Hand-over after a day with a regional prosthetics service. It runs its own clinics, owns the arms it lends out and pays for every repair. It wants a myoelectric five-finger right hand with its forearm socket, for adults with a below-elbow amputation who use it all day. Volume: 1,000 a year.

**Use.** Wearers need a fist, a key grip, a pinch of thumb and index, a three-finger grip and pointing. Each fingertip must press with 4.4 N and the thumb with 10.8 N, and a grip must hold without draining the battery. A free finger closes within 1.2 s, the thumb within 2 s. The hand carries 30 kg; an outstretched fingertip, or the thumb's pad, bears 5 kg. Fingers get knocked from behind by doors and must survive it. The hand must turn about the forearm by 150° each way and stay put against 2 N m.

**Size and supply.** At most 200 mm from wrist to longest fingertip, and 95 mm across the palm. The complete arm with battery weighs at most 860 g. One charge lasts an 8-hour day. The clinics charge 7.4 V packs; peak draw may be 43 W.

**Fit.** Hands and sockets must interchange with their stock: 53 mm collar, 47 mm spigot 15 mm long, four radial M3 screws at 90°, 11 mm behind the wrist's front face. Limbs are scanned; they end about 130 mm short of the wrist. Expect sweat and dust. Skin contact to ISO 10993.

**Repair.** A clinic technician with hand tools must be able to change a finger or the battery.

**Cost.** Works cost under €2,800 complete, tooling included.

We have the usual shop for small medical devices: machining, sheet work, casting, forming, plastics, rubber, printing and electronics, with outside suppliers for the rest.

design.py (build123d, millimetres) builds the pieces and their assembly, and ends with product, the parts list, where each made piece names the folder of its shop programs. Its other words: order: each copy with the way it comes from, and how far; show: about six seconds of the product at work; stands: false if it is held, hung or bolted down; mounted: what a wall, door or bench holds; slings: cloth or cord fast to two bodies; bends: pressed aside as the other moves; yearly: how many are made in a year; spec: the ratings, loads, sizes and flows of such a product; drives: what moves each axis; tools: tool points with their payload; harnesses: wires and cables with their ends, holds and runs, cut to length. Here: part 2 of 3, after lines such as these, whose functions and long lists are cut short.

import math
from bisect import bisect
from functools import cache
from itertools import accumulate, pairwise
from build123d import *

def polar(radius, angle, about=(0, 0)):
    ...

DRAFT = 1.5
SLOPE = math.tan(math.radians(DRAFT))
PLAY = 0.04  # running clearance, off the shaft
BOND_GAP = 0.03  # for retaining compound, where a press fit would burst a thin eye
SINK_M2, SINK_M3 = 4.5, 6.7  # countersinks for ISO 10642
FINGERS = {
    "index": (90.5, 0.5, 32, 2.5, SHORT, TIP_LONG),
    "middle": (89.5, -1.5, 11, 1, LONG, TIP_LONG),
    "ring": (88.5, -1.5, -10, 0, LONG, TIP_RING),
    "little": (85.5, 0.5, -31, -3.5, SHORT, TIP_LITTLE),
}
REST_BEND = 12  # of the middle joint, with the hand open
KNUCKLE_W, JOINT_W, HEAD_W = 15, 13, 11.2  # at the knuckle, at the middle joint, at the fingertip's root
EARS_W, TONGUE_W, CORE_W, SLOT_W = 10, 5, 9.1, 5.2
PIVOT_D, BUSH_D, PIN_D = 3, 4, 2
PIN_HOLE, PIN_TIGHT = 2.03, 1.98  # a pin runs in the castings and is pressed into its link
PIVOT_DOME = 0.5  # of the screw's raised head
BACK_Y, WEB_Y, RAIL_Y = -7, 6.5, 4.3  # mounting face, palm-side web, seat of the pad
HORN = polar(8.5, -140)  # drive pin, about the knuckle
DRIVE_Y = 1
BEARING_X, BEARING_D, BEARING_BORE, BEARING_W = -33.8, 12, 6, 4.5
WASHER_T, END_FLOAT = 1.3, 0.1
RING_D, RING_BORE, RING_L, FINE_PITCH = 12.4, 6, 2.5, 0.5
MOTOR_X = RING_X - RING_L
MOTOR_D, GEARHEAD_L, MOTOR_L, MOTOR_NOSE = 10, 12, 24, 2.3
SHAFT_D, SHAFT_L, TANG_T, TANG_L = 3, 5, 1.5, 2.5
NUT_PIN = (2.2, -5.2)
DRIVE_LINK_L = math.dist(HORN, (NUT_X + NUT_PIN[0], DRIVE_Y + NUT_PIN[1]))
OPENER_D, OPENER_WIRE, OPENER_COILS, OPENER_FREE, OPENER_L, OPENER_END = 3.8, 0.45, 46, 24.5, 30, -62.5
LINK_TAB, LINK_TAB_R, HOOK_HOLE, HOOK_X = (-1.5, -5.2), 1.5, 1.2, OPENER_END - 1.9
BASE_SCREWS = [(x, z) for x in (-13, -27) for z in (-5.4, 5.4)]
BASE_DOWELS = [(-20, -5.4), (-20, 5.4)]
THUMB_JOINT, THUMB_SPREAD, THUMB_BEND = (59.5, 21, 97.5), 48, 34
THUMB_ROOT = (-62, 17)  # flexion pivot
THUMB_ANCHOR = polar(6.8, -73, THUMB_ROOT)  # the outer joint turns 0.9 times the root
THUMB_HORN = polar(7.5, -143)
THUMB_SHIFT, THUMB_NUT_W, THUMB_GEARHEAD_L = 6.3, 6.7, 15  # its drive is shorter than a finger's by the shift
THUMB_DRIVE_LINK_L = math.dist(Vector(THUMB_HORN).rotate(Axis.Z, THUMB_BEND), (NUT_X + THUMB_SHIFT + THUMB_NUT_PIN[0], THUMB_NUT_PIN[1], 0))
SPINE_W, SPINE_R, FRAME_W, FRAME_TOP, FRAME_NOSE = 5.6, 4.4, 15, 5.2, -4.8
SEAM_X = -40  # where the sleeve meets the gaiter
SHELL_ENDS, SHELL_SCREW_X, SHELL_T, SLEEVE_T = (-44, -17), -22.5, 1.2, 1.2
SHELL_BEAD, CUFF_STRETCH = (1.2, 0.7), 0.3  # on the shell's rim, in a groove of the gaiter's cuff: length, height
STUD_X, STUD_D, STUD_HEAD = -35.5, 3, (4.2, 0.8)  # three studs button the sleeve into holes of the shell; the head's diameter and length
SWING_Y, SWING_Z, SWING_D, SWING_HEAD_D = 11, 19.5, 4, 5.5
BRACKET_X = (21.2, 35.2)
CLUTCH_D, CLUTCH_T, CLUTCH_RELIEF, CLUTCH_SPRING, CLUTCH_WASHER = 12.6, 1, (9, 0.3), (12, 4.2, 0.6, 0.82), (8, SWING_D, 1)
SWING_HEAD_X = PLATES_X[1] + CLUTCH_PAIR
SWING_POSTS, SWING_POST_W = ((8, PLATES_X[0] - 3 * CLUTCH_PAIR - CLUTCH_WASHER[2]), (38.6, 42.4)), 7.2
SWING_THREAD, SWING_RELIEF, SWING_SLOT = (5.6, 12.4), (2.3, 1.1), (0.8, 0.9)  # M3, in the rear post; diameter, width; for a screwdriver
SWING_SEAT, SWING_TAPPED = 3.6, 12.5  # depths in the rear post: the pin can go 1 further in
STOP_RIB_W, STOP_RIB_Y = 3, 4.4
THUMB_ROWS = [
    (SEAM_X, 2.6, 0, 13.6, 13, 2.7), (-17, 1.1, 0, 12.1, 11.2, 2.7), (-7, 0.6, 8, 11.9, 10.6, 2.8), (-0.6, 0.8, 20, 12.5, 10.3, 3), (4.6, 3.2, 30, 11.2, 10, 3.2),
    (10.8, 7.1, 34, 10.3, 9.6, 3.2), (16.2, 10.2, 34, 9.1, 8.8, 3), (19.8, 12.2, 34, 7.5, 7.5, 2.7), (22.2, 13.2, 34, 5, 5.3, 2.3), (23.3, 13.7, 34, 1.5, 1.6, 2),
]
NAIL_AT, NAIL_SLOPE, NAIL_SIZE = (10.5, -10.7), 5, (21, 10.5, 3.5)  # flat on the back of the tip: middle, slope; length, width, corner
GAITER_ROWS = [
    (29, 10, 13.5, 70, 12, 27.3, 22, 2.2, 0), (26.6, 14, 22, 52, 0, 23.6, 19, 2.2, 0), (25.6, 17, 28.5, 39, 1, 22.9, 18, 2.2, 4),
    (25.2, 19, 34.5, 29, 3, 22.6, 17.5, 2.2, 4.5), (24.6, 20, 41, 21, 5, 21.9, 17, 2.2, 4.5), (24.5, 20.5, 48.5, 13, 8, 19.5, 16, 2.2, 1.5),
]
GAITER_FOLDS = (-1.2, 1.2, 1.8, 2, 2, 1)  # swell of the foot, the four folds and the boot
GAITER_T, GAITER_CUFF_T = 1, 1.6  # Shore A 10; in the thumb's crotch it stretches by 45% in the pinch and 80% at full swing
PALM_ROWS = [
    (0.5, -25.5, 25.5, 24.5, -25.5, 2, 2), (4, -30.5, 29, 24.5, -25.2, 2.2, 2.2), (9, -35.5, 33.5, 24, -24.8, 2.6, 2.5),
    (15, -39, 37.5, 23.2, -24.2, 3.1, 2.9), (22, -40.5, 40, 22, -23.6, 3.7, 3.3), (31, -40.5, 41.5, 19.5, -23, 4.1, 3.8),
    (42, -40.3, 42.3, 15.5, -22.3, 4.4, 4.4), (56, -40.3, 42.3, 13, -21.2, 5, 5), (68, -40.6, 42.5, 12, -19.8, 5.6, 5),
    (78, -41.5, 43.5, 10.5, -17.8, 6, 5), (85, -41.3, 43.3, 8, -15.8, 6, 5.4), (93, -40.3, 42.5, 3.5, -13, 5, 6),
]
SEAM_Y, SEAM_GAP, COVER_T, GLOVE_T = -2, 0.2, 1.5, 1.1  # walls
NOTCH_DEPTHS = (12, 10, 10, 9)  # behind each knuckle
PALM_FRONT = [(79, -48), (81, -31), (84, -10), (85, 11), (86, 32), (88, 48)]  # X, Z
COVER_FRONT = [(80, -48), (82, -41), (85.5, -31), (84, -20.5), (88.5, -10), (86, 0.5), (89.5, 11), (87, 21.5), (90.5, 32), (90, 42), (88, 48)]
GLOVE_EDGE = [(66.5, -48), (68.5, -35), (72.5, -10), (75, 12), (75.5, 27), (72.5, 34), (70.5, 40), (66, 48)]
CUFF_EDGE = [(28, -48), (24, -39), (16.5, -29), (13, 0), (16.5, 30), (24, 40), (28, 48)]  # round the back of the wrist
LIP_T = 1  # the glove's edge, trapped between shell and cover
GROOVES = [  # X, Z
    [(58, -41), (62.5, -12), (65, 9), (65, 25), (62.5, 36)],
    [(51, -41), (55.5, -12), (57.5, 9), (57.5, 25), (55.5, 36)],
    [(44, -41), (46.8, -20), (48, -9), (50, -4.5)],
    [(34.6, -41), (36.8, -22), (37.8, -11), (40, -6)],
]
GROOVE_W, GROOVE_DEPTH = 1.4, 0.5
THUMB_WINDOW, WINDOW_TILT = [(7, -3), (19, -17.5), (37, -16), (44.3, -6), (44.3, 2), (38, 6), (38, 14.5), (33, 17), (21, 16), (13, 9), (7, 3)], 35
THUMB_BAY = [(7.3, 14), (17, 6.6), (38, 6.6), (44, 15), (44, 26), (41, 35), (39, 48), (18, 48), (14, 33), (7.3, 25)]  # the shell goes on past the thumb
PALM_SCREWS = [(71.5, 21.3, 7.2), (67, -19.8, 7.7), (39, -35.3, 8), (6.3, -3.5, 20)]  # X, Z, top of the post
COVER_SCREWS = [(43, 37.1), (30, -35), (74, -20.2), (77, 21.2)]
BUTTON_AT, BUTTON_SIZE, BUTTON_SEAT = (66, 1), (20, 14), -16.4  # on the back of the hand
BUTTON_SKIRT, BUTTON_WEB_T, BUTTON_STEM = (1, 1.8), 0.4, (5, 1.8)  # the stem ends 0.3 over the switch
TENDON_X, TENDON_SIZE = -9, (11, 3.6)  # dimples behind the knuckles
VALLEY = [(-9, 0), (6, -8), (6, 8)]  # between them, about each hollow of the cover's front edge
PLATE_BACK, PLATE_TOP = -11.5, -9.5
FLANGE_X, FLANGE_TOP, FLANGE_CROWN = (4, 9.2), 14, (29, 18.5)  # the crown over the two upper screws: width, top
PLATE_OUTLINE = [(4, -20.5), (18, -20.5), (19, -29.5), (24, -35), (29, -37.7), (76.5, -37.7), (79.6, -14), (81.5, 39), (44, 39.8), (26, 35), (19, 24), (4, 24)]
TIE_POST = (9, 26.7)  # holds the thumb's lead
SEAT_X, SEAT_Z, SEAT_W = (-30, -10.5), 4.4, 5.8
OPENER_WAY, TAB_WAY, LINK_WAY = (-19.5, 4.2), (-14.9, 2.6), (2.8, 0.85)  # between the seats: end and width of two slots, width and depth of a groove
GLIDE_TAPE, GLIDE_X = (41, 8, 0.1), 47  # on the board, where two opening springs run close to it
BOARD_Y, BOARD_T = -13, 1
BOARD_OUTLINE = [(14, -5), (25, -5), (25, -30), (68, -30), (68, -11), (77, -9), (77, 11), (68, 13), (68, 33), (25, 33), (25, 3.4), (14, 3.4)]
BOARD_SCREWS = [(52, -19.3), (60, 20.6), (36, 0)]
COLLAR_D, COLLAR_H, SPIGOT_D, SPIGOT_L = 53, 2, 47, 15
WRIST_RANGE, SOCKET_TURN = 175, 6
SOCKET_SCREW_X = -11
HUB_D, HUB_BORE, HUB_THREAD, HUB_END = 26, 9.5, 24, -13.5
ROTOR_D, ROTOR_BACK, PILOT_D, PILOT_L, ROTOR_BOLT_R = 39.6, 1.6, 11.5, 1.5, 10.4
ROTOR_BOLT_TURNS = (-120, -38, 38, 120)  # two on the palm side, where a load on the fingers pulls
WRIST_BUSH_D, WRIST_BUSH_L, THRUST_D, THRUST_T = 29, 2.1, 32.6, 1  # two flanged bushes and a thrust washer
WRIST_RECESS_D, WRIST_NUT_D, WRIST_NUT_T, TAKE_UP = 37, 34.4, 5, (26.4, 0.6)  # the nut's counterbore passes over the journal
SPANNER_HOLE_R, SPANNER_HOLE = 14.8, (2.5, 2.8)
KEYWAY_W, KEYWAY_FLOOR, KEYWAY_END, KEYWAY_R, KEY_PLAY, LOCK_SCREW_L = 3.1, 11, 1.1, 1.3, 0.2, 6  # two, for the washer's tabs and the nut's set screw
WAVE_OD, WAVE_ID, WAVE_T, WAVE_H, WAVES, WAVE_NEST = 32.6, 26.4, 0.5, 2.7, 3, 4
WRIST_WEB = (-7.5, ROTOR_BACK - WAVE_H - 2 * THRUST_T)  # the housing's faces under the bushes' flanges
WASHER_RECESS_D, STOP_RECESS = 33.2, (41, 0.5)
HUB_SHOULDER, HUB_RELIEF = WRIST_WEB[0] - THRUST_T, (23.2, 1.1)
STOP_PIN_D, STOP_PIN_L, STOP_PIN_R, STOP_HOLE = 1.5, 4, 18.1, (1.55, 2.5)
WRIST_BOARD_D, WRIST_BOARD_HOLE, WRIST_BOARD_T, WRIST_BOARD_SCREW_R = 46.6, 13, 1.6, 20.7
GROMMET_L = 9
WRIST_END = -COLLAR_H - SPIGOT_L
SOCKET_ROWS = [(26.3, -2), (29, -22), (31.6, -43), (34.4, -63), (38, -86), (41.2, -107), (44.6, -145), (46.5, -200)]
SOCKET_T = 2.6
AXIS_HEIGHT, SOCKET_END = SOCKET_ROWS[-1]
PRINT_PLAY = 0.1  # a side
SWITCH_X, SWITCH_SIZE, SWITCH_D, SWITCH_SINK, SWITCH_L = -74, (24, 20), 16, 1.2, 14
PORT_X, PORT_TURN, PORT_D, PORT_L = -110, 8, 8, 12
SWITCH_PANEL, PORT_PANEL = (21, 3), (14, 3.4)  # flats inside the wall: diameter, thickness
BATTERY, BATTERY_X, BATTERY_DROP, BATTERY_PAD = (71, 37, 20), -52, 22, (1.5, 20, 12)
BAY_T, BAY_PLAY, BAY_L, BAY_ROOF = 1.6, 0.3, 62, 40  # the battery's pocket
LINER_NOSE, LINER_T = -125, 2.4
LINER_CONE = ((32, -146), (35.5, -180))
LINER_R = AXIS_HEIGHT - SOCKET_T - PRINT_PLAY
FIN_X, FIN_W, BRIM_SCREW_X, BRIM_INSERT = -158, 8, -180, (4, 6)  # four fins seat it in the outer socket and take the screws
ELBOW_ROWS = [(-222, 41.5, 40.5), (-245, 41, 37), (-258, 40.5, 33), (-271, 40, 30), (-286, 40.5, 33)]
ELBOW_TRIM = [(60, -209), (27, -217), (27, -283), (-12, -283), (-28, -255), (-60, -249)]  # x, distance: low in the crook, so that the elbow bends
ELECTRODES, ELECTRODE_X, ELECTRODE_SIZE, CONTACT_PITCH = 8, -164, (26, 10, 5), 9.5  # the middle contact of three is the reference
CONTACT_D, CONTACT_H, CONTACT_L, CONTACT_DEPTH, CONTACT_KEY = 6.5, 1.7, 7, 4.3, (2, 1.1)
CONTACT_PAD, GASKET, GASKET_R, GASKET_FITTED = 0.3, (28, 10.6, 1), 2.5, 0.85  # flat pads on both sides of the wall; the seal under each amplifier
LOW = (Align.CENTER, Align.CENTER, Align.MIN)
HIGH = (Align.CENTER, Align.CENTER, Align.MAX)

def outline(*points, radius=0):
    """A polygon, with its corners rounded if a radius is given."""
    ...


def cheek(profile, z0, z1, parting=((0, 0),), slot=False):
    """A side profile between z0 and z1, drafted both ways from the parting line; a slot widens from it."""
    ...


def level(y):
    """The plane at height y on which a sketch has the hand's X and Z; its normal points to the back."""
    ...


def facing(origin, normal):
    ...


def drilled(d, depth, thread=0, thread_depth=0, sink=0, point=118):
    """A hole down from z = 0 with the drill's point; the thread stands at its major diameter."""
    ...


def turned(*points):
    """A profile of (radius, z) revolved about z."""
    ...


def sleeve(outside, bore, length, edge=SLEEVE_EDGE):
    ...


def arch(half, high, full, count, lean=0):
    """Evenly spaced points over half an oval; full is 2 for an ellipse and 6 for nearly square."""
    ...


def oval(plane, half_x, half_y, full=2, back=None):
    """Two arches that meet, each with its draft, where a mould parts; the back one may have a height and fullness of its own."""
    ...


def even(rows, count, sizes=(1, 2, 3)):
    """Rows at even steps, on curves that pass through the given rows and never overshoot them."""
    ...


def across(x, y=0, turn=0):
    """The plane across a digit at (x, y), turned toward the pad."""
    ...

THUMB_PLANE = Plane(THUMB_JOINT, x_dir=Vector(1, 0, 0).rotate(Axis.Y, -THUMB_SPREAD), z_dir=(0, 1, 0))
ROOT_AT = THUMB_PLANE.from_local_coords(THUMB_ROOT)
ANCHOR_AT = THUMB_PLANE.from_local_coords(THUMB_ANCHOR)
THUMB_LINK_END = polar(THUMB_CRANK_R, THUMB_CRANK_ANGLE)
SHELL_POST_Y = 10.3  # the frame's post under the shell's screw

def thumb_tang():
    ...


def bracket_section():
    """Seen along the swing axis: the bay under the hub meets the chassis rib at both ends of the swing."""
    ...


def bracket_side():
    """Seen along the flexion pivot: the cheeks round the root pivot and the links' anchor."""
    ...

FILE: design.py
def make_swing_pin():
    """Its head runs in the front post and bears on the disc springs; the M3 end sets their force, and takes up wear"""
    (tip, shoulder), end = SWING_THREAD, SWING_POSTS[1][1]
    shank, head = (SWING_D - PLAY) / 2, (SWING_HEAD_D - PLAY) / 2
    neck, run_out = SWING_RELIEF[0] / 2, shoulder - SWING_RELIEF[1]
    with BuildPart() as pin:
        add(turned(
            (0, tip), (1.2, tip), (1.5, tip + 0.3), (1.5, run_out), (neck, run_out), (neck, shoulder), (shank - 0.3, shoulder), (shank, shoulder + 0.3),
            (shank, SWING_HEAD_X), (head, SWING_HEAD_X), (head, end), (0, end),
        ))
        with Locations((0, 0, end)):
            Box(2 * SWING_HEAD_D, *SWING_SLOT, align=HIGH, mode=Mode.SUBTRACT)
    return pin.part


def make_thumb_bracket():
    """Swings on the chassis and carries the thumb's root pivot"""
    x0, x1 = BRACKET_X
    with BuildPart() as bracket:
        extrude(Plane.YZ.offset(x0) * bracket_section(), x1 - x0)
        extrude(level(0) * bracket_side(), -40, mode=Mode.INTERSECT)
        with Locations(facing((x0, SWING_Y, SWING_Z), (1, 0, 0))):
            Hole(SWING_D / 2)
        with Locations(*[facing((x, SWING_Y, SWING_Z), (1, 0, 0)) for x in BRACKET_X]):  # the plates rub on the rim only
            Cylinder(CLUTCH_RELIEF[0] / 2, 2 * CLUTCH_RELIEF[1], mode=Mode.SUBTRACT)
        with Locations(facing(ROOT_AT + (0, JOINT_W / 2, 0), (0, 1, 0))):
            add(drilled(PIVOT_D, 14, sink=SINK_M2), mode=Mode.SUBTRACT)
        with Locations(facing(ANCHOR_AT, (0, 1, 0))):
            Hole(PIN_HOLE / 2)
    return bracket.part


def thumb_section(x, y, turn, high, half, full, inset=0):
    return oval(across(x, y, turn), high - inset, half - inset, full)


def between(a, b, share):
    return [u + (v - u) * share for u, v in zip(a, b)]


def thumb_shell_form(inset, past=0, ends=SHELL_ENDS):
    """The shell tapers a little faster than the sleeve, which gives it a draft and stretches the sleeve's mouth."""
    rows = [between(*THUMB_ROWS[:2], (x - SEAM_X) / (SHELL_ENDS[1] - SEAM_X)) for x in (ends[0] - past, ends[1] + past)]
    return Solid.make_loft([thumb_section(*row, SLEEVE_T + inset + (row[0] - SHELL_SCREW_X) * 0.012) for row in rows])


def shell_bead(stretch=0):
    """The bead on the shell's rim, or with a stretch its groove in the gaiter's cuff."""
    return thumb_shell_form(stretch - SHELL_BEAD[1], stretch / 3, (SHELL_ENDS[0], SHELL_ENDS[0] + SHELL_BEAD[0]))


def thumb_shell_moulding():
    """Hard tube under the sleeve: two ribs bear on the frame's sides, one screw holds it, and a bead keeps the gaiter's cuff."""
    x0, x1 = SHELL_ENDS
    with BuildPart() as ribs:
        for turn, seat, half in ((0, SHELL_POST_Y, 2.6), (90, FRAME_W / 2 - 0.05, 0.65), (-90, FRAME_W / 2 - 0.05, 0.65)):
            stations = [(x, seat + rise, half - (x1 - x) * 0.012) for x, rise in ((x1, 0), (SHELL_SCREW_X - 5, 0.12), (x0 + 3, 15.5 - seat))]
            loft([(Rot(turn, 0, 0) * (across(x) * outline((y, -z), (16, -z), (16, z), (y, z)))).face() for x, y, z in stations], ruled=True)
        add(thumb_shell_form(0.6, 1), mode=Mode.INTERSECT)
    with BuildPart() as shell:
        add(thumb_shell_form(0))
        add(shell_bead())
        add(thumb_shell_form(SHELL_T, 1), mode=Mode.SUBTRACT)
        add(ribs.part)
    return shell.part


def stud_places():
    """Inside the shell's back and its two sides; z points outward."""
    x, y, _, high, half, _ = between(*THUMB_ROWS[:2], (STUD_X - SEAM_X) / (SHELL_ENDS[1] - SEAM_X))
    places = [facing((x, y - high, 0), (0, -1, 0)), *(facing((x, y, side * half), (0, 0, side)) for side in (1, -1))]
    return [place.offset(-SLEEVE_T - SHELL_T) for place in places]


def make_thumb_shell():
    with BuildPart() as shell:
        add(thumb_shell_moulding())
        with Locations(facing((SHELL_SCREW_X, SHELL_POST_Y + 2.6, 0), (0, 1, 0))):
            CounterSinkHole(1.1, 2.25, 4, 90)
        with Locations(*stud_places()):
            Cylinder(STUD_D / 2, 4, mode=Mode.SUBTRACT)
    return shell.part


@cache
def thumb_skin():
    return Solid.make_loft([thumb_section(*row) for row in even(THUMB_ROWS, 40, (1, 3))])


@cache
def thumb_room():
    """Inside the sleeve: it hugs the shell, clears the joint and grips the tip's bone."""
    rows = [between(*THUMB_ROWS[:2], -0.1), *THUMB_ROWS[1:5], (*polar(10, THUMB_BEND), THUMB_BEND, 9.2, 8.6, 3.2)]
    with BuildPart() as room:
        add(Solid.make_loft([thumb_section(*row, SLEEVE_T) for row in even(rows, 24, (1, 3))]))
        add(thumb_tang(), rotation=(0, 0, THUMB_BEND))
    return room.part


def make_thumb_sleeve():
    with BuildPart() as skin:
        add(thumb_skin())
        with BuildSketch(Plane(Rot(0, 0, THUMB_BEND) * Pos(NAIL_AT) * Rot(0, 0, NAIL_SLOPE) * Rot(-90, 0, 0))):
            RectangleRounded(*NAIL_SIZE)
        extrude(amount=2, taper=-30)
        add(thumb_room(), mode=Mode.SUBTRACT)
        root, neck, (head, length) = SHELL_T + SLEEVE_T / 2, STUD_D / 2, STUD_HEAD
        with Locations(*stud_places()):
            add(turned((0, root), (neck, root), (neck, 0), (head / 2, 0), (head / 2, -0.25), (neck - 0.3, -length), (0, -length)))
    return skin.part


@cache
def gaiter_form(inset=0):
    """A foot on the palm, four folds that fan round to the thumb, and a boot up to the sleeve's seam."""

    def ring(x, y, z, tilt, lean, half_x, half_y, full, spare, swell):
        plane = Plane(Pos(x, y, z) * Rot(-tilt, 0, 0) * Rot(0, lean, 0) * Pos(-0.3 * swell, 0.4 * swell, 0))
        high = half_y + 0.6 * swell - inset
        return oval(plane, half_x + 0.3 * swell - inset, high, full, (high + spare, full + spare / 8))

    x, y, _, high, half, full = THUMB_ROWS[0]
    cuff = inset * (GAITER_CUFF_T / GAITER_T - 1)  # grips the thumb's shell
    seam = (*THUMB_PLANE.from_local_coords((x + inset / 8, y)), 0, 90 - THUMB_SPREAD, high - cuff, half - cuff, full, 0)
    spans = zip(pairwise([*GAITER_ROWS, seam]), GAITER_FOLDS)
    folds = [Solid.make_loft([ring(*between(a, b, t), swell * 4 * t * (1 - t)) for t in (0, 0.5, 1)]) for (a, b), swell in spans]
    ends = [fold.faces().filter_by(GeomType.PLANE).sort_by(Axis.Z)[k] for fold, k in ((folds[0], 0), (folds[-1], -1))]
    return Solid(Shell([*ends, *(face for fold in folds for face in fold.faces().filter_by(GeomType.BSPLINE))]))


def make_thumb_gaiter():
    """Its foot turns in as a flange on the glove. Only the flange's inner 3 are bonded: the rest unrolls as the thumb swings"""
    with BuildPart() as flange:
        add(palm_form(1, -GLOVE_T - GAITER_T, 8))
        add(thumb_window(), mode=Mode.SUBTRACT)
    with BuildPart() as room:
        add(gaiter_form(GAITER_T))
        add(flange.part, mode=Mode.SUBTRACT)
    with BuildPart() as gaiter:  # moulded apart from the glove, so that its core can be drawn
        add(gaiter_form())
        add(palm_form(1, -GLOVE_T, 8), mode=Mode.SUBTRACT)
        add(room.part, mode=Mode.SUBTRACT)
        add(THUMB_PLANE * thumb_shell_form(-SHELL_BEAD[1], ends=(SHELL_ENDS[0] + SHELL_BEAD[0] + 0.2, SEAM_X - 0.2)))  # the cuff hugs the shell all round
        add(THUMB_PLANE * thumb_shell_form(CUFF_STRETCH, 1), mode=Mode.SUBTRACT)
        add(THUMB_PLANE * shell_bead(CUFF_STRETCH), mode=Mode.SUBTRACT)
    return gaiter.part


# ---------------------------------------------------------------- palm

KNUCKLES = [Pos(x, y, z) * Rot(0, -splay, 0) for x, y, z, splay, _, _ in FINGERS.values()]


@cache
def palm_form(side, inset=0, past=0):
    """The palm side (1), the back (-1) or both (0), inset from the covers' outside; a half reaches past the seam by past."""
    rows, sections = even(PALM_ROWS, 20, (1, 2, 3, 4)), []
    for k, (x, z0, z1, palm, back, palm_full, back_full) in enumerate(rows):
        before, after = rows[max(k - 1, 0)], rows[min(k + 1, len(rows) - 1)]
        steep = [math.hypot(1, (after[i] - before[i]) / (after[0] - before[0])) for i in (1, 2)]
        z0, z1 = z0 + inset * steep[0], z1 - inset * steep[1]
        x += 0.3 * bool(past) * ((k == len(rows) - 1) - (k == 0))
        edges = []
        for up in (side,) if side else (1, -1):
            seam = SEAM_Y + side * SEAM_GAP / 2
            high = abs((palm if up > 0 else back) - seam) - inset
            points = [Vector(x, seam + up * p.Y, (z0 + z1) / 2 + p.X) for p in arch((z1 - z0) / 2, high, palm_full if up > 0 else back_full, 20, high * SLOPE)]
            ways = [Vector(0, way * up, -SLOPE) * (points[1] - points[0]).length for way in (1, -1)]
            edges.append(Edge.make_spline(points, ways, parameters=list(range(len(points))), scale=False))
        if side:
            skirt = [points[-1] - (0, side * past, past / 10), points[0] - (0, side * past, -past / 10)] if past else []
            edges += [Edge.make_line(a, b) for a, b in pairwise([points[-1], *skirt, points[0]])]
        sections.append(Wire(edges))
    return Solid.make_loft(sections)


def behind(edge, side, back=0, span=(-40, 40)):
    """All that lies on the wrist's side of an edge line (X, Z), over a span from the seam toward that side, with draft."""
    with BuildSketch(level(SEAM_Y)) as sketch:
        with BuildLine():
            Spline(*[(x - back, z) for x, z in edge])
            Polyline((edge[-1][0] - back, edge[-1][1]), (-10, edge[-1][1]), (-10, edge[0][1]), (edge[0][0] - back, edge[0][1]))
        make_face()
    out = Vector(polar(1, side * (90 + DRAFT)))
    with BuildPart() as part:
        extrude(Pos(out * span[0]) * sketch.sketch, span[1] - span[0], dir=out)
    return part.part


def palm_notches(wall=0):
    """The openings for the fingers in the palm shell, or with a wall the cheeks beside them."""
    half = KNUCKLE_W / 2 + 0.3 + wall
    sides = [outline((0.5 - depth, -6), (12, -6), (12, 14), (-depth, 14)) if not wall else outline((0.9 - depth, -6), (12, -6), (12, 14), (0.4 - depth, 14)) for depth in NOTCH_DEPTHS]
    return [knuckle * cheek(side, -half, half, ((0, -5),), slot=True) for knuckle, side in zip(KNUCKLES, sides)]


def cover_notch():
    """The opening for one finger and its horns in the back cover."""
    half = KNUCKLE_W / 2 + 0.3
    with BuildPart() as notch:
        add(cheek(outline((-12, BACK_Y - 0.4), (12, BACK_Y - 0.4), (12, 4), (-12, 4)), -half, half, ((0, -9),), slot=True))
        add(cheek(outline((-12, -11.4), (12, -11.4), (12, 0), (-12, 0)), -EARS_W / 2 - 0.4, EARS_W / 2 + 0.4, ((0, -12),), slot=True))
    return notch.part


def boss(x, z, y, d, length):
    """A drafted post with its free end of diameter d at height y; it runs by length along Y to its root."""
    with BuildPart() as post:
        with Locations(facing((x, y, z), (0, length, 0))):
            Cone(d / 2, d / 2 + abs(length) * math.tan(math.radians(1)), abs(length), align=LOW)
    return post.part


def thumb_window():
    with BuildPart() as window:
        extrude(Pos(0, SWING_Y, SWING_Z) * Rot(WINDOW_TILT, 0, 0) * (level(0) * outline(*THUMB_WINDOW, radius=3)), -30)
    return window.part


def make_palm_shell():
    with BuildPart() as room:
        add(palm_form(1, COVER_T, 1))
        add(behind(PALM_FRONT, 1, COVER_T), mode=Mode.INTERSECT)
        for x, z, y in PALM_SCREWS:
            add(boss(x, z, y, 6.4, 10), mode=Mode.SUBTRACT)
        add(palm_notches(1.1), mode=Mode.SUBTRACT)
    with BuildPart() as shell:
        add(palm_form(1))
        add(behind(PALM_FRONT, 1), mode=Mode.INTERSECT)
        add(room.part, mode=Mode.SUBTRACT)
        add(palm_notches(), mode=Mode.SUBTRACT)
        add(behind(GLOVE_EDGE, 1, span=(-1, LIP_T)), mode=Mode.SUBTRACT)
        extrude(level(SEAM_Y) * outline(*THUMB_BAY, radius=4), -30, taper=-1, mode=Mode.SUBTRACT)
        for x, z, y in PALM_SCREWS:
            add(boss(x, z, y + 1.2, 4.1, 10), mode=Mode.SUBTRACT)
            add(boss(x, z, y - 1, 2.3, 3), mode=Mode.SUBTRACT)
    return shell.part


def glove_grooves():
    with BuildPart() as grooves:
        for points in GROOVES:
            with BuildSketch(level(0)):
                with BuildLine():
                    left = Spline(*[(x - GROOVE_W / 2, z) for x, z in points])
                    right = Spline(*[(x + GROOVE_W / 2, z) for x, z in points])
                    Line(left @ 0, right @ 0)
                    Line(left @ 1, right @ 1)
                make_face()
            extrude(amount=30, dir=(0, 1, 0))
        add(palm_form(1, GROOVE_DEPTH - GLOVE_T, 1), mode=Mode.SUBTRACT)
    return grooves.part


def glove_room():
    with BuildPart() as room:
        add(palm_form(0, 0, 1))
        add(behind(GLOVE_EDGE, 1, 3, (SEAM_GAP / 2, LIP_T)), mode=Mode.SUBTRACT)
        add(palm_form(0, COVER_T, 1))
    return room.part


def make_palm_glove():
    """Grooved half glove with a cuff round the wrist."""
    with BuildPart() as glove:
        add(palm_form(0, -GLOVE_T))
        add(behind(GLOVE_EDGE, 1, span=(SEAM_GAP / 2, 40)) + behind(CUFF_EDGE, -1, span=(-2, 40)), mode=Mode.INTERSECT)
        add(glove_grooves(), mode=Mode.SUBTRACT)
        add(glove_room(), mode=Mode.SUBTRACT)
        add(thumb_window(), mode=Mode.SUBTRACT)
        for x, z, y in PALM_SCREWS:  # the key reaches the screws through these
            add(boss(x, z, y - 4, 3.2, 16), mode=Mode.SUBTRACT)
    return glove.part


def button_oval(y, more, length, draft=1):
    """The mode button's outline, larger by more, from height y toward the back."""
    with BuildPart() as part:
        for rise in (0, length):
            with BuildSketch(level(y - rise)):
                with Locations(BUTTON_AT):
                    Ellipse(*(size / 2 + more + rise * math.tan(math.radians(draft)) for size in BUTTON_SIZE))
        loft()
    return part.part


def make_back_cover():
    with BuildPart() as room:
        add(palm_form(-1, COVER_T, 1))
        add(behind(COVER_FRONT, -1, 1.8), mode=Mode.INTERSECT)
        add(button_oval(BUTTON_SEAT, 1.5, 8), mode=Mode.SUBTRACT)
        for x, z in COVER_SCREWS:
            add(boss(x, z, PLATE_BACK, 4.4, -14), mode=Mode.SUBTRACT)
    with BuildPart() as dimples:
        with BuildSketch(level(PLATE_BACK)):
            for x, _, z, splay, _, _ in FINGERS.values():
                with Locations(polar(TENDON_X, splay, (x, z))):
                    SlotOverall(*TENDON_SIZE, rotation=splay)
            with Locations(*COVER_FRONT[3:8:2]):
                add(outline(*VALLEY, radius=1))
        extrude(amount=10)
        add(palm_form(-1, 0.35, 1), mode=Mode.SUBTRACT)
    with BuildPart() as cover:
        add(palm_form(-1))
        add(behind(COVER_FRONT, -1), mode=Mode.INTERSECT)
        add(dimples.part, mode=Mode.SUBTRACT)
        add(room.part, mode=Mode.SUBTRACT)
        with Locations(*KNUCKLES):
            add(cover_notch(), mode=Mode.SUBTRACT)
        add(button_oval(BUTTON_SEAT + 1, 0.1, 9), mode=Mode.SUBTRACT)
        with Locations(*[facing((x, PLATE_BACK, z), (0, 1, 0)) for x, z in COVER_SCREWS]):
            Cylinder(0.85, 5, align=HIGH, mode=Mode.SUBTRACT)
    return cover.part


def make_mode_button():
    """Silicone key: its skirt stands on the board under the cover's collar, and a thin web lets its stem reach the switch."""
    board_top = BOARD_Y - BOARD_T
    with BuildPart() as button:
        add(button_oval(BUTTON_SEAT, 0, 8, -1))
        add(palm_form(-1, -0.4, 1), mode=Mode.INTERSECT)
        add(button_oval(board_top, BUTTON_SKIRT[1], board_top - BUTTON_SEAT, -1))
        add(button_oval(board_top, BUTTON_SKIRT[0], board_top - BUTTON_SEAT - BUTTON_WEB_T, -1), mode=Mode.SUBTRACT)
        add(boss(*BUTTON_AT, board_top - BUTTON_STEM[1], BUTTON_STEM[0], -1))
    return button.part


def rib(start, end, width, top, corner=0):
    """A drafted wall on the chassis plate from start to end (X, Z), width wide at its top."""
    middle = Vector(start) + (Vector(end) - Vector(start)) / 2
    with BuildPart() as wall:
        with BuildSketch(level(top)):
            with Locations(middle):
                RectangleRounded(math.dist(start, end), width, corner or width / 3, rotation=math.degrees(math.atan2(end[1] - start[1], end[0] - start[0])))
        extrude(amount=top - PLATE_TOP + 0.5, taper=-1)
    return wall.part


def chassis_casting(stock=0):
    """Plate with the wrist flange, the seats of four fingers and two posts for the thumb"""
    face = FLANGE_X[0] - stock
    with BuildPart() as chassis:
        with BuildSketch(level(PLATE_BACK)):
            add(outline(*[(x if x > FLANGE_X[0] else 0, z) for x, z in PLATE_OUTLINE], radius=2))
        extrude(amount=PLATE_BACK - PLATE_TOP, taper=2 * DRAFT)
        with BuildSketch(level(PLATE_BACK)):
            with Locations((TIE_POST[0], TIE_POST[1] - 2)):
                RectangleRounded(3.4, 7.2, 1.5)
        extrude(amount=PLATE_BACK - PLATE_TOP, taper=2 * DRAFT)
        with BuildSketch(level(PLATE_TOP)):
            with Locations((16.1, -0.3)):  # way for the wrist cable and two motor leads
                RectangleRounded(12, 30, 2)
            for x, _, z, splay, _, _ in FINGERS.values():
                with Locations(polar(OPENER_END + 14, splay, (x, z))):
                    RectangleRounded(28, 6.5, 1.2, rotation=splay)
        extrude(amount=PLATE_TOP - PLATE_BACK, taper=2 * DRAFT, mode=Mode.SUBTRACT)
        add(rib((FLANGE_X[1] - 4, -19.8), (FLANGE_X[1] - 4, 21.8), 8, FLANGE_TOP, 1))
        add(rib((FLANGE_X[1] - 4.3, -FLANGE_CROWN[0] / 2), (FLANGE_X[1] - 4.3, FLANGE_CROWN[0] / 2), 8, FLANGE_CROWN[1], 1))
        add(rib((7, -18.1), (40, -18.9), 2.4, 9))
        add(rib((38, -18.85), (67, -19.8), 2.4, 0))
        add(rib((40, SWING_Z), (71.5, 21.3), 2.4, 2))
        add(rib((24, 0), (76, 0.5), 2.4, -2))
        add(rib((13, SWING_Z), (39.5, SWING_Z), STOP_RIB_W, STOP_RIB_Y))
        (rear, seat), (front, end) = SWING_POSTS
        add(rib((rear, SWING_Z), (seat + 0.55, SWING_Z), SWING_POST_W, SWING_Y + 5, 0.8))
        add(rib((front, SWING_Z), (end, SWING_Z), SWING_POST_W + 0.6, SWING_Y + 5, 0.8))
        for x, z, y in PALM_SCREWS:
            add(boss(x, z, y, 4, PLATE_TOP - 0.5 - y))
        for x, y, z, splay, _, _ in FINGERS.values():
            for side in (-SEAT_Z, SEAT_Z):
                ends = [Vector(along, side).rotate(Axis.Z, splay) + (x, z) for along in SEAT_X]
                add(rib(*[(p.X, p.Y) for p in ends], SEAT_W, y + BACK_Y + stock, 1))
        for x, _, z, splay, _, _ in FINGERS.values():
            with BuildSketch(level(PLATE_BACK)):
                for end, width in (OPENER_WAY, TAB_WAY):
                    with Locations(polar(end - 9, splay, (x, z))):
                        RectangleRounded(18, width, 0.6, rotation=splay)
            extrude(amount=-6, taper=-DRAFT, mode=Mode.SUBTRACT)
            with BuildSketch(level(PLATE_TOP - LINK_WAY[1])):
                with Locations(polar(TAB_WAY[0] + 7, splay, (x, z))):
                    RectangleRounded(18, LINK_WAY[0], 0.6, rotation=splay)
            extrude(amount=-6, taper=-DRAFT, mode=Mode.SUBTRACT)
        add(boss(*TIE_POST, -1, 2.4, PLATE_TOP + 0.5))
        for x, z in BOARD_SCREWS:
            add(boss(x, z, BOARD_Y, 4.4, 2))
            add(boss(x, z, -5, 4, -5))
        lean = 35 * math.tan(math.radians(1)) * bool(stock)
        extrude(outline((-5, -15), (face - lean, -15), (face, 20), (-5, 20)), 50, both=True, mode=Mode.SUBTRACT)
    return chassis.part


def rotor_bolts(start=0):
    return [polar(ROTOR_BOLT_R, start + turn) for turn in ROTOR_BOLT_TURNS]


def rotor_screw_seats():
    """On the drafted front of the flange."""
    return [facing((FLANGE_X[1] + (FLANGE_TOP - y) * math.tan(math.radians(1)), y, z), (1, 0, 0)).location for y, z in rotor_bolts()]


def seat_points(points):
    """Points (x, z) of each finger base, on the back of the chassis."""
    return [Vector(p.X, PLATE_BACK, p.Z) for p in ((knuckle * Pos(x, 0, z)).position for knuckle in KNUCKLES for x, z in points)]

def make_chassis():
    with BuildPart() as chassis:
        add(chassis_casting())
        with Locations(facing((FLANGE_X[0], 0, 0), (1, 0, 0))):
            Cylinder(PILOT_D / 2, 6.5, align=LOW, mode=Mode.SUBTRACT)
        with Locations((SWING_POSTS[0][1], STOP_RIB_Y, SWING_Z)):  # seat of the disc springs' washer
            Box(2, 20, 2 * SWING_POST_W, align=(Align.MIN, Align.MIN, Align.CENTER), mode=Mode.SUBTRACT)
        with Locations(*rotor_screw_seats()):
            add(drilled(3.2, 6.5, sink=SINK_M3), mode=Mode.SUBTRACT)
        with Locations(*[facing(p, (0, -1, 0)) for p in seat_points(BASE_SCREWS)]):
            add(drilled(2.2, 6, sink=SINK_M2), mode=Mode.SUBTRACT)
        with Locations(*[facing(p, (0, -1, 0)) for p in seat_points(BASE_DOWELS)]):
            add(drilled(PIN_TIGHT, 6), mode=Mode.SUBTRACT)
        with Locations(*[facing(p, (0, -1, 0)) for p in seat_points([(HOOK_X, 0)])]):
            add(drilled(HOOK_HOLE, 2.2), mode=Mode.SUBTRACT)
        with Locations(*[facing((x, PLATE_BACK, z), (0, -1, 0)) for x, z in COVER_SCREWS]):
            add(drilled(2.4, 2.2), mode=Mode.SUBTRACT)
        with Locations(*[facing((x, y, z), (0, 1, 0)) for x, z, y in PALM_SCREWS], *[facing((x, BOARD_Y, z), (0, -1, 0)) for x, z in BOARD_SCREWS]):
            add(drilled(1.6, 5.8, 2, 4.8), mode=Mode.SUBTRACT)
        with Locations(facing((SWING_POSTS[1][1], SWING_Y, SWING_Z), (1, 0, 0))):
            add(drilled(SWING_HEAD_D, 6), mode=Mode.SUBTRACT)
        with Locations(facing((SWING_POSTS[0][1], SWING_Y, SWING_Z), (1, 0, 0))):
            add([drilled(SWING_D, SWING_SEAT), drilled(3, SWING_TAPPED)], mode=Mode.SUBTRACT)
    return chassis.part


def make_main_board():
    """Its x and y are the hand's X and Z; the parts face the back cover."""
    with BuildPart() as board:
        extrude(outline(*BOARD_OUTLINE, radius=1), BOARD_T)
        with Locations(*BOARD_SCREWS):
            Hole(1.1)
    return board.part


# ---------------------------------------------------------------- wrist; z is the hand's X


def make_wrist_housing():
    collar, spigot, recess, seat, well = COLLAR_D / 2, SPIGOT_D / 2, WRIST_RECESS_D / 2, WRIST_BUSH_D / 2, WASHER_RECESS_D / 2
    (back, front), track, floor = WRIST_WEB, STOP_RECESS[0] / 2, -STOP_RECESS[1]
    with BuildPart() as housing:
        add(turned(
            (track, 0), (collar - 0.4, 0), (collar, -0.4), (collar, -COLLAR_H), (spigot, -COLLAR_H), (spigot, WRIST_END + 0.6), (spigot - 0.6, WRIST_END),
            (recess, WRIST_END), (recess, back), (seat + 0.3, back), (seat, back + 0.3), (seat, front - 0.3), (seat + 0.3, front), (well, front), (well, floor), (track, floor),
        ))
        with Locations(*[facing((*polar(spigot, turn), SOCKET_SCREW_X), (*polar(1, turn), 0)) for turn in range(0, 360, 90)]):
            add(drilled(3, 6), mode=Mode.SUBTRACT)
        with Locations(*[facing((*p, WRIST_END), (0, 0, -1)) for p in wrist_board_screws()]):
            add(drilled(1.6, 6.2, 2, 5.2), mode=Mode.SUBTRACT)
        with Locations((*polar(STOP_PIN_R, 90 + SOCKET_TURN), floor)):
            add(drilled(*STOP_HOLE), mode=Mode.SUBTRACT)
    return housing.part


def make_wrist_rotor():
    """Hollow journal under the chassis"""
    bore, pilot, disc, hub, thread = HUB_BORE / 2, (PILOT_D - PLAY) / 2, ROTOR_D / 2, (HUB_D - 2 * PLAY) / 2, HUB_THREAD / 2
    face, neck, run_out = FLANGE_X[0], HUB_RELIEF[0] / 2, HUB_SHOULDER - HUB_RELIEF[1]
    with BuildPart() as rotor:
        add(turned(
            (bore, face + PILOT_L), (pilot - 0.3, face + PILOT_L), (pilot, face + PILOT_L - 0.3), (pilot, face), (disc - 0.2, face), (disc, face - 0.2), (disc, ROTOR_BACK),
            (hub, ROTOR_BACK), (hub, HUB_SHOULDER + 0.3), (hub - 0.3, HUB_SHOULDER), (neck, HUB_SHOULDER), (neck, run_out), (thread, run_out),
            (thread, HUB_END + 0.6), (thread - 0.6, HUB_END), (bore + 0.8, HUB_END), (bore, HUB_END + 0.8),
        ))
        with Locations(*[(*p, face) for p in rotor_bolts(SOCKET_TURN)]):
            add(drilled(2.5, 8, 3, 6.5), mode=Mode.SUBTRACT)
        with Locations((*polar(STOP_PIN_R, SOCKET_TURN), face)):
            add(drilled(STOP_HOLE[0], 4.5), mode=Mode.SUBTRACT)
        for side in (1, -1):
            with BuildSketch(level(side * KEYWAY_FLOOR)):
                with Locations((0, KEYWAY_END)):
                    RectangleRounded(KEYWAY_W, 20, KEYWAY_R, align=(Align.CENTER, Align.MAX))
            extrude(amount=-side * 3, mode=Mode.SUBTRACT)
    return rotor.part


def make_wrist_bush():
    """Journal bearing and friction face in one; its flange lies under z = 0"""
    bore, seat, flange = HUB_D / 2, (WRIST_BUSH_D - 2 * BOND_GAP) / 2, THRUST_D / 2
    return turned((bore, WRIST_BUSH_L), (seat - 0.3, WRIST_BUSH_L), (seat, WRIST_BUSH_L - 0.3), (seat, 0), (flange, 0), (flange, -THRUST_T), (bore, -THRUST_T))


def make_thrust_washer():
    """Its tabs lie in the rotor's keyways: it turns with the wave washers, and rubs on the front bush"""
    with BuildPart() as washer:
        with BuildSketch():
            Circle(THRUST_D / 2)
            Circle((HUB_D + KEY_PLAY) / 2, mode=Mode.SUBTRACT)
            with PolarLocations(KEYWAY_FLOOR + KEY_PLAY, 2, 90):
                Rectangle(3, KEYWAY_W - KEY_PLAY, align=(Align.MIN, Align.CENTER))
        extrude(amount=THRUST_T / 2, both=True)
    return washer.part


def spanner_holes():
    return [facing((*polar(SPANNER_HOLE_R, turn), 0), (0, 0, -1)) for turn in range(45, 360, 90)]


def lock_screw_place(radius):
    return facing((0, radius, WRIST_NUT_T / 2), (0, 1, 0)).location


def make_wrist_nut():
    """M24 x 0.5 ring nut: it sets the friction and takes up wear. At each half turn its set screw, reached through a socket screw's hole, enters a keyway"""
    with BuildPart() as nut:
        add(sleeve(WRIST_NUT_D, HUB_THREAD, WRIST_NUT_T, 0.3))
        with Locations((0, 0, WRIST_NUT_T)):
            Cylinder(TAKE_UP[0] / 2, TAKE_UP[1], align=HIGH, mode=Mode.SUBTRACT)
        with Locations(*spanner_holes()):
            add(drilled(*SPANNER_HOLE), mode=Mode.SUBTRACT)
        with Locations(lock_screw_place(WRIST_NUT_D / 2)):
            add(drilled(3, 6), mode=Mode.SUBTRACT)
    return nut.part


def wrist_board_screws():
    return [polar(WRIST_BOARD_SCREW_R, turn) for turn in range(45, 360, 90)]


def make_wrist_board():
    with BuildPart() as board:
        Cylinder(WRIST_BOARD_D / 2, WRIST_BOARD_T, align=LOW)
        Hole(WRIST_BOARD_HOLE / 2)
        with Locations(*wrist_board_screws()):
            Hole(1.1)
    return board.part


# ---------------------------------------------------------------- socket; z is the hand's X, the switch lies on +x


@cache
def socket_line(inset=0):
    return Edge.make_spline([Vector(r - inset, z) for r, z in SOCKET_ROWS])


def socket_radius(z, inset=0):
    return socket_line(inset).find_intersection_points(Axis((0, z, 0), (1, 0, 0)))[0].X


def on_socket(z, turn=0, sink=0):
    """A place on the socket's outside: z out of the wall, x toward the hand."""
    flare = (socket_radius(z - 1) - socket_radius(z + 1)) / 2
    return Rot(0, 0, turn) * Plane((socket_radius(z), 0, z), x_dir=(-flare, 0, 1), z_dir=(1, 0, flare)).offset(-sink).location


def socket_screws(z):
    """Four countersunk heads, flush with the wall."""
    return [facing((*polar(socket_radius(z) - 0.2, turn), z), (*polar(1, turn), 0)).location for turn in range(0, 360, 90)]


def battery_bed():
    """The front edge of the battery's underside: z up from it, x toward the hand."""
    return Plane((-BATTERY_DROP, 0, BATTERY_X), x_dir=(0, 0, 1), z_dir=(1, 0, 0)).location


def socket_core(inset):
    return turned((0, -COLLAR_H), *[(r - inset, z) for r, z in SOCKET_ROWS], (0, SOCKET_END))


def switch_seat():
    with BuildSketch() as seat:
        SlotOverall(SWITCH_SIZE[0] + 0.4, SWITCH_SIZE[1] + 0.4)
    return seat.sketch


def battery_bay():
    """A pocket that is open toward the elbow; its side walls run down to the socket's wall"""
    width, height = BATTERY[1] + 2 * BAY_PLAY, BATTERY[2] + BAY_PLAY
    corner = (Align.MIN, Align.CENTER, Align.MIN)
    with BuildPart() as bay:
        with Locations((-BAY_L, 0, -25)):
            Box(BAY_L + BAY_T, width + 2 * BAY_T, 25 + height + BAY_T, align=corner)
            Box(BAY_L + BAY_T, width, 25 - BAY_T, align=corner, mode=Mode.SUBTRACT)
        with Locations((-BAY_L, 0, 0)):
            Box(BAY_L, width, height, align=corner, mode=Mode.SUBTRACT)
        chamfer(bay.faces().sort_by(Axis.X)[0].inner_wires()[0].edges(), 0.8)
        with Locations((BAY_ROOF - BAY_L, 0, height - 4)):  # leaves the pack's socket free
            Box(BAY_L, 2 * width, 10, align=corner, mode=Mode.SUBTRACT)
    return battery_bed() * bay.part & socket_core(1)


def make_outer_socket():
    seat, step = SPIGOT_D / 2 + PRINT_PLAY, WRIST_END + 0.5
    inside = [(socket_radius(z, SOCKET_T), z) for z in (step, *(z for _, z in SOCKET_ROWS[2:-1]))] + [(AXIS_HEIGHT - SOCKET_T, SOCKET_END)]
    with BuildPart() as socket:
        with BuildSketch(Plane.XZ):
            with BuildLine():
                add(socket_line())
                Polyline(SOCKET_ROWS[0], (seat + 0.4, -COLLAR_H), (seat, -COLLAR_H - 0.4), (seat, step), inside[0])
                Spline(*inside)
                Line(inside[-1], SOCKET_ROWS[-1])
            make_face()
        revolve(axis=Axis.Z)
        add(battery_bay())
        for place, (d, thick) in ((on_socket(SWITCH_X, 0, SWITCH_SINK), SWITCH_PANEL), (on_socket(PORT_X, -PORT_TURN), PORT_PANEL)):
            with Locations(place * Pos(0, 0, -thick)):
                Cylinder(d / 2, 2, align=LOW)
        with Locations(*socket_screws(SOCKET_SCREW_X), *socket_screws(BRIM_SCREW_X)):
            add(drilled(3.2, 5, sink=SINK_M3), mode=Mode.SUBTRACT)
        extrude(on_socket(SWITCH_X, 0, SWITCH_SINK) * switch_seat(), 4, mode=Mode.SUBTRACT)
        for place, d in ((on_socket(SWITCH_X), SWITCH_D), (on_socket(PORT_X, -PORT_TURN), PORT_D)):
            with Locations(place):
                Cylinder(d / 2 + 0.1, 10, mode=Mode.SUBTRACT)
    return socket.part


def liner_form(inset=0):
    """The inner socket's outside, or with an inset the model of the limb: a round cup, then an oval round the elbow."""
    (r0, z0), (r1, z1) = LINER_CONE
    cone, brim, along = [(r0 - inset, z0), (r1 - inset, z1)], (LINER_R - inset, SOCKET_END), Vector(r1 - r0, z1 - z0).normalized()
    with BuildPart() as form:
        with BuildSketch(Plane.XZ):
            with BuildLine():
                Spline((0, LINER_NOSE - inset), cone[0], tangents=((1, 0), along), tangent_scalars=(1.2, 1.2))
                Line(*cone)
                Spline(cone[1], brim, tangents=(along, (0, -1)))
                Polyline(brim, (0, SOCKET_END), (0, LINER_NOSE - inset))
            make_face()
        revolve(axis=Axis.Z)
        for z, deep, wide in [(SOCKET_END, LINER_R - LINER_T, LINER_R - LINER_T), *ELBOW_ROWS]:
            with BuildSketch(Plane.XY.offset(z)):
                Ellipse(deep + LINER_T - inset, wide + LINER_T - inset)
        loft()
    return form.part


def electrode_places():
    """Evenly round the inner socket: z out of its wall, x toward the hand."""
    (r0, z0), (r1, z1) = LINER_CONE
    flare = (r1 - r0) / (z0 - z1)
    seat = Plane((r0 + flare * (z0 - ELECTRODE_X), 0, ELECTRODE_X), x_dir=(-flare, 0, 1), z_dir=(1, 0, flare))
    return [Rot(0, 0, (k + 0.5) * 360 / ELECTRODES) * seat.location for k in range(ELECTRODES)]


def contact_places():
    return [place * Pos(side * CONTACT_PITCH, 0, 0) for place in electrode_places() for side in (1, 0, -1)]


def insert_places():
    return [place * Pos(0, 0, -SOCKET_T) for place in socket_screws(BRIM_SCREW_X)]


def make_inner_socket():
    """Made to the scan of the wearer's limb; its shoulder takes a push, four inserts a pull, and the fins the hand's leverage"""
    crest = [(socket_radius(z, SOCKET_T) - PRINT_PLAY, z) for z in (FIN_X - 3, BRIM_SCREW_X, SOCKET_END + 6)]
    with BuildPart() as fins:
        add(turned((30, FIN_X + 6), (crest[0][0] - 1.5, FIN_X), *crest, (30, crest[-1][1])))
        with BuildSketch():
            Rectangle(100, FIN_W)
            Rectangle(FIN_W, 100)
        extrude(amount=SOCKET_END, mode=Mode.INTERSECT)
    with BuildPart() as liner:
        add(liner_form())
        add(turned((40, SOCKET_END + 9), crest[-1], (LINER_R + 0.02, SOCKET_END), (AXIS_HEIGHT, SOCKET_END), (AXIS_HEIGHT, SOCKET_END - 1.5), (42, SOCKET_END - 10), (40, SOCKET_END - 10)))
        add(fins.part)
        with Locations(battery_bed() * Pos(-BATTERY[0] - BATTERY_PAD[0], 0, BATTERY[2] / 2)):  # shuts the battery in
            Box(14, *BATTERY_PAD[1:], align=(Align.MAX, Align.CENTER, Align.CENTER))
        add(liner_form(LINER_T), mode=Mode.SUBTRACT)
        extrude(Plane.XZ * outline((60, -100), *ELBOW_TRIM, (-60, -100), radius=13), 60, both=True, mode=Mode.INTERSECT)
        for place in electrode_places():
            with BuildSketch(Plane(place).offset(CONTACT_PAD)):
                RectangleRounded(GASKET[0] + 0.6, GASKET[1] + 0.6, GASKET_R)
            extrude(amount=-LINER_T / 2)
            with BuildSketch(Plane(place).offset(-LINER_T - CONTACT_PAD)):
                SlotCenterToCenter(2 * CONTACT_PITCH, CONTACT_D + 0.5)
            extrude(amount=LINER_T / 2)
        with Locations(*contact_places()):
            Cylinder(1.6, 8, mode=Mode.SUBTRACT)
        with Locations(*[place * Pos(0, 0, 1) for place in insert_places()]):
            Cylinder(BRIM_INSERT[0] / 2, BRIM_INSERT[1] + 2.5, align=HIGH, mode=Mode.SUBTRACT)
    return liner.part


def make_electrode_gasket():
    """Seals round each of the three studs, and keeps them tight as the wall settles"""
    with BuildPart() as gasket:
        with BuildSketch():
            RectangleRounded(*GASKET[:2], GASKET_R)
            with GridLocations(CONTACT_PITCH, 0, 3, 1):
                Circle(1.5, mode=Mode.SUBTRACT)
        extrude(amount=GASKET[2])
    return gasket.part


# ---------------------------------------------------------------- bought parts and the coiled opening spring, outsides only


def keyed(body, top, key, depth):
    with BuildPart() as screw:
        add(body)
        with BuildSketch(Plane.XY.offset(top)):
            RegularPolygon(key / 2, 6, major_radius=False)
        extrude(amount=-depth, mode=Mode.SUBTRACT)
    return screw.part


def shank(d, length):
    return (0, -length), (0.4 * d, -length), (d / 2, d / 10 - length)


def countersunk_screw(d, length):
    return keyed(turned(*shank(d, length), (d / 2, -0.62 * d), (1.12 * d, 0), (0, 0)), 0, {2: 1.3, 3: 2}[d], 0.44 * d)


def cap_screw(d, length):
    head, key = 0.95 * d, 0.75 * d
    return keyed(turned(*shank(d, length), (d / 2, 0), (head, 0), (head, 0.9 * d), (head - d / 12, d), (0, d)), d, key, 0.55 * d)


def domed(height, *points):
    """A profile of (radius, z) from the axis to the head's rim, closed by a dome."""
    with BuildPart() as screw:
        with BuildSketch(Plane.XZ):
            with BuildLine():
                Polyline((0, height), *points)
                TangentArc((0, height), points[-1], tangent=(1, 0))
            make_face()
        revolve(axis=Axis.Z)
    return screw.part


def make_contact_dome():
    """On an M3 stud, with a blind socket for a hexagon key"""
    return keyed(domed(CONTACT_H, *shank(3, CONTACT_L), (1.5, 0), (CONTACT_D / 2, 0)), CONTACT_H, *CONTACT_KEY)


def set_screw(d, length):
    return keyed(turned(*shank(d, length), (d / 2, 0), (0, 0)), 0, d / 2, 2)


def crossed(body, top):
    with BuildPart() as screw:
        add(body)
        with Locations(Pos(0, 0, top), Pos(0, 0, top) * Rot(0, 0, 90)):
            Box(2.2, 0.5, 1, align=HIGH, mode=Mode.SUBTRACT)
    return screw.part


def make_cover_screw():
    return crossed(turned((0, -6.5), (0.2, -6.5), (1.1, -4.7), (1.1, 0), (2.1, 0), (2.1, 1.05), (1.4, 1.8), (0, 1.8)), 1.8)


def make_guide_screw():
    return crossed(turned(*shank(2, 6), (1, 0), (2, 0), (2, 0.7), (1.2, 1.6), (0, 1.6)), 1.6)


def make_pivot_screw():
    return crossed(domed(PIVOT_DOME, *shank(2, 5), (1, -1.24), (2.24, 0)), PIVOT_DOME)


def disc_spring(outside, bore, thick, height):
    """Stands on its outer edge"""
    return turned((outside / 2, 0), (outside / 2, thick), (bore / 2, height), (bore / 2, height - thick))


def make_opening_spring():
    """Its hooks lie in the holes of the drive link's tab and of the chassis"""
    with BuildPart() as spring:
        Cylinder(OPENER_D / 2, OPENER_L, align=LOW)
        Hole(OPENER_D / 2 - OPENER_WIRE)
    return spring.part


def make_glide_tape():
    with BuildPart() as tape:
        Box(*GLIDE_TAPE, align=HIGH)
    return tape.part


def dowel(d, length):
    return turned((0, 0), (0.4 * d, 0), (d / 2, d / 10), (d / 2, length - d / 10), (0.4 * d, length), (0, length))


def make_shaft_washer():
    return sleeve(BEARING_D - 0.2, BEARING_BORE, BEARING_W - WASHER_T)  # with the ball cage


def make_housing_washer():
    return sleeve(BEARING_D, BEARING_BORE + 0.2, WASHER_T)


def gearmotor(gearhead):
    """10 x 24 coreless motor with encoder on a planetary gearhead; threaded nose up from z = 0"""
    r, back = MOTOR_D / 2, -gearhead - MOTOR_L
    return turned(
        (0, back), (r - 0.4, back), (r, back + 0.4), (r, -gearhead - 0.3), (r - 0.3, -gearhead), (r, 0.3 - gearhead), (r, -0.2), (r - 0.2, 0),
        (RING_BORE / 2, 0), (RING_BORE / 2, MOTOR_NOSE), (SHAFT_D / 2 + 0.02, MOTOR_NOSE), (SHAFT_D / 2 + 0.02, 0), (0, 0),
    )


def make_gearmotor_shaft():
    with BuildPart() as shaft:
        Cylinder(SHAFT_D / 2, SHAFT_L, align=LOW)
        with Locations(*[(0, side * (TANG_T - PLAY + 2) / 2, SHAFT_L) for side in (1, -1)]):
            Box(4, 2, TANG_L, align=HIGH, mode=Mode.SUBTRACT)
        chamfer(shaft.edges().group_by(Axis.Z)[-1].filter_by(Axis.X), 0.3)
    return shaft.part


def make_wave_washer():
    def rim(radius):
        wave = (WAVE_H - WAVE_NEST * WAVE_T) / 2
        return Edge.make_spline([(*polar(radius, turn), wave + polar(wave, WAVES * turn)[0]) for turn in range(0, 360, 10)], periodic=True)

    with BuildPart() as washer:
        extrude(Face.make_surface_from_curves(rim(WAVE_ID / 2), rim(WAVE_OD / 2)), WAVE_T, dir=(0, 0, 1))
    return washer.part


def make_brim_insert():
    outside, length = BRIM_INSERT
    return turned((1.5, 0), (outside / 2, 0), (outside / 2, -length), (1.5, -length))


def make_battery_pad():
    with BuildPart() as pad:
        Box(BATTERY_PAD[0] + 0.5, *BATTERY_PAD[1:], align=(Align.MAX, Align.CENTER, Align.CENTER))
    return pad.part


def make_cable_grommet():
    return sleeve(HUB_BORE + 0.5, 3.2, GROMMET_L, 0.8)  # reaches through the chassis flange


def make_battery():
    length, width, height = BATTERY
    with BuildPart() as pack:
        Box(length, width, height, align=(Align.MAX, Align.CENTER, Align.MIN))
        fillet(pack.edges().filter_by(Axis.X), 3)
    return pack.part


def make_power_switch():
    with BuildPart() as switch:
        with BuildSketch():
            Ellipse(SWITCH_SIZE[0] / 2, SWITCH_SIZE[1] / 2)
        extrude(amount=SWITCH_SINK)
        chamfer(switch.edges().group_by(Axis.Z)[-1], 0.4)
        Cylinder(SWITCH_D / 2, SWITCH_L, align=HIGH)
        with BuildSketch(Plane.XY.offset(0.4)):
            Ellipse(SWITCH_SIZE[0] / 2 - 1.4, SWITCH_SIZE[1] / 2 - 1.4)
        extrude(amount=2, mode=Mode.SUBTRACT)
        Cylinder(4, 12, mode=Mode.SUBTRACT)
        rim, catch = SWITCH_D / 2, -SWITCH_PANEL[1]
        for side in (Plane.XZ, Plane.XZ.rotated((0, 0, 180))):  # two arms snap behind the wall
            extrude(side * outline((rim - 1.8, -11), (rim + 1, -11), (rim + 1, catch + 0.6), (rim - 1.8, catch + 0.6)), 2.2, both=True, mode=Mode.SUBTRACT)
            extrude(side * outline((rim - 1, -11), (rim - 0.2, -11), (rim - 0.2, catch - 3), (rim + 0.6, catch), (rim - 1, catch)), 1.7, both=True)
    return switch.part


def make_power_button():
    with BuildPart() as button:
        with BuildSketch(Plane.XY.offset(1)):
            Ellipse(SWITCH_SIZE[0] / 2 - 1.6, SWITCH_SIZE[1] / 2 - 1.6)
        extrude(amount=0.6)
        with Locations((0, 0, 1)):
            Cylinder(3.95, 6.4, align=HIGH)
    return button.part


def panel_nut(flats, bore, height):
    with BuildPart() as nut:
        with BuildSketch():
            RegularPolygon(flats / 2, 6, major_radius=False)
            Circle(bore / 2, mode=Mode.SUBTRACT)
        extrude(amount=-height)
    return nut.part


def make_charge_port():
    with BuildPart() as port:
        add(turned((0, -PORT_L), (PORT_D / 2, -PORT_L), (PORT_D / 2, 0), (5.1, 0), (5.1, 1), (4.6, 1.5), (1.95, 1.5), (1.95, -7.5), (0.65, -7.5), (0.65, 0.5), (0, 0.5)))
        with Locations((0, 0, -PORT_L), (0, -2.6, -PORT_L)):  # solder tags: centre pin, sleeve
            Box(1.6, 0.3, 5, align=HIGH)
    return port.part


def make_electrode():
    with BuildPart() as electrode:
        Box(*ELECTRODE_SIZE, align=LOW)
        fillet(electrode.edges().filter_by(Axis.Z), 2.5)
        with GridLocations(CONTACT_PITCH, 0, 3, 1):
            Cylinder(1.5, CONTACT_DEPTH, align=LOW, mode=Mode.SUBTRACT)
    return electrode.part


# ---------------------------------------------------------------- places

HAND = Pos(0, 0, AXIS_HEIGHT) * Rot(0, 0, 180)
ALONG_X = Plane.YZ.location
WRIST = HAND * ALONG_X
ROTOR = WRIST * Rot(0, 0, -SOCKET_TURN)
SOCKET = ROTOR * Rot(0, 0, 90)
WRIST_NUT = ROTOR * Pos(0, 0, HUB_SHOULDER - WRIST_NUT_T)
BASES = [HAND * knuckle for knuckle in KNUCKLES]
LENGTHS = [finger[4] for finger in FINGERS.values()]
TIPS = [base * Pos(length, 0, 0) * Rot(0, 0, REST_BEND) for base, length in zip(BASES, LENGTHS)]
THUMB = HAND * THUMB_PLANE.location
THUMB_TIP = THUMB * Rot(0, 0, THUMB_BEND)
# The five drives: screw's axis, drive pin, that pin as seen from the screw, the nut's pin and its link
DRIVES = [*(base * Pos(0, DRIVE_Y, 0) for base in BASES), THUMB]
HORN_PINS = [*(base * Pos(HORN) for base in BASES), THUMB_TIP * Pos(THUMB_HORN)]
HORNS = [(drive.inverse() * pin).position for drive, pin in zip(DRIVES, HORN_PINS)]
LINK_LENGTHS = [DRIVE_LINK_L] * 4 + [THUMB_DRIVE_LINK_L]
LINK_TILTS = [math.degrees(math.asin((horn.Y - NUT_PIN[1]) / length)) for horn, length in zip(HORNS, LINK_LENGTHS)]
NUT_PINS = [drive * Pos(polar(-length, tilt, (horn.X, horn.Y))) for drive, horn, length, tilt in zip(DRIVES, HORNS, LINK_LENGTHS, LINK_TILTS)]
DRIVE_LINKS = [place * Rot(0, 0, tilt) for place, tilt in zip(NUT_PINS, LINK_TILTS)]
BARRELS = [*DRIVES[:4], THUMB * Pos(THUMB_SHIFT, 0, 0)]
MOTORS = [barrel * Pos(MOTOR_X, 0, 0) * ALONG_X for barrel in BARRELS]
OPENER_ENDS = [(base * Pos(OPENER_END + 0.15, (PLATE_BACK + PLATE_TOP) / 2 - finger[1] - 0.1, 0)).position for base, finger in zip(BASES, FINGERS.values())]
OPENERS = [facing(end, (link * Pos(LINK_TAB)).position - end).location for end, link in zip(OPENER_ENDS, DRIVE_LINKS)]
SWING = HAND * Pos(0, SWING_Y, SWING_Z) * ALONG_X
THUMB_LINK = THUMB * Plane((*THUMB_ANCHOR, 0), x_dir=Vector(THUMB_LINK_END) - Vector(THUMB_ANCHOR), z_dir=(0, 0, 1)).location
JOINT_PIVOTS = [*TIPS, THUMB * Pos(THUMB_ROOT)]
PIVOTS = [*((base, KNUCKLE_W) for base in BASES), *((pivot, JOINT_W) for pivot in JOINT_PIVOTS), (THUMB_TIP, EARS_W)]
MAIN_BOARD = HAND * level(BOARD_Y).location
WRIST_BOARD = SOCKET * Pos(0, 0, WRIST_END) * Rot(180, 0, 0)
SWITCH = SOCKET * on_socket(SWITCH_X, 0, SWITCH_SINK)
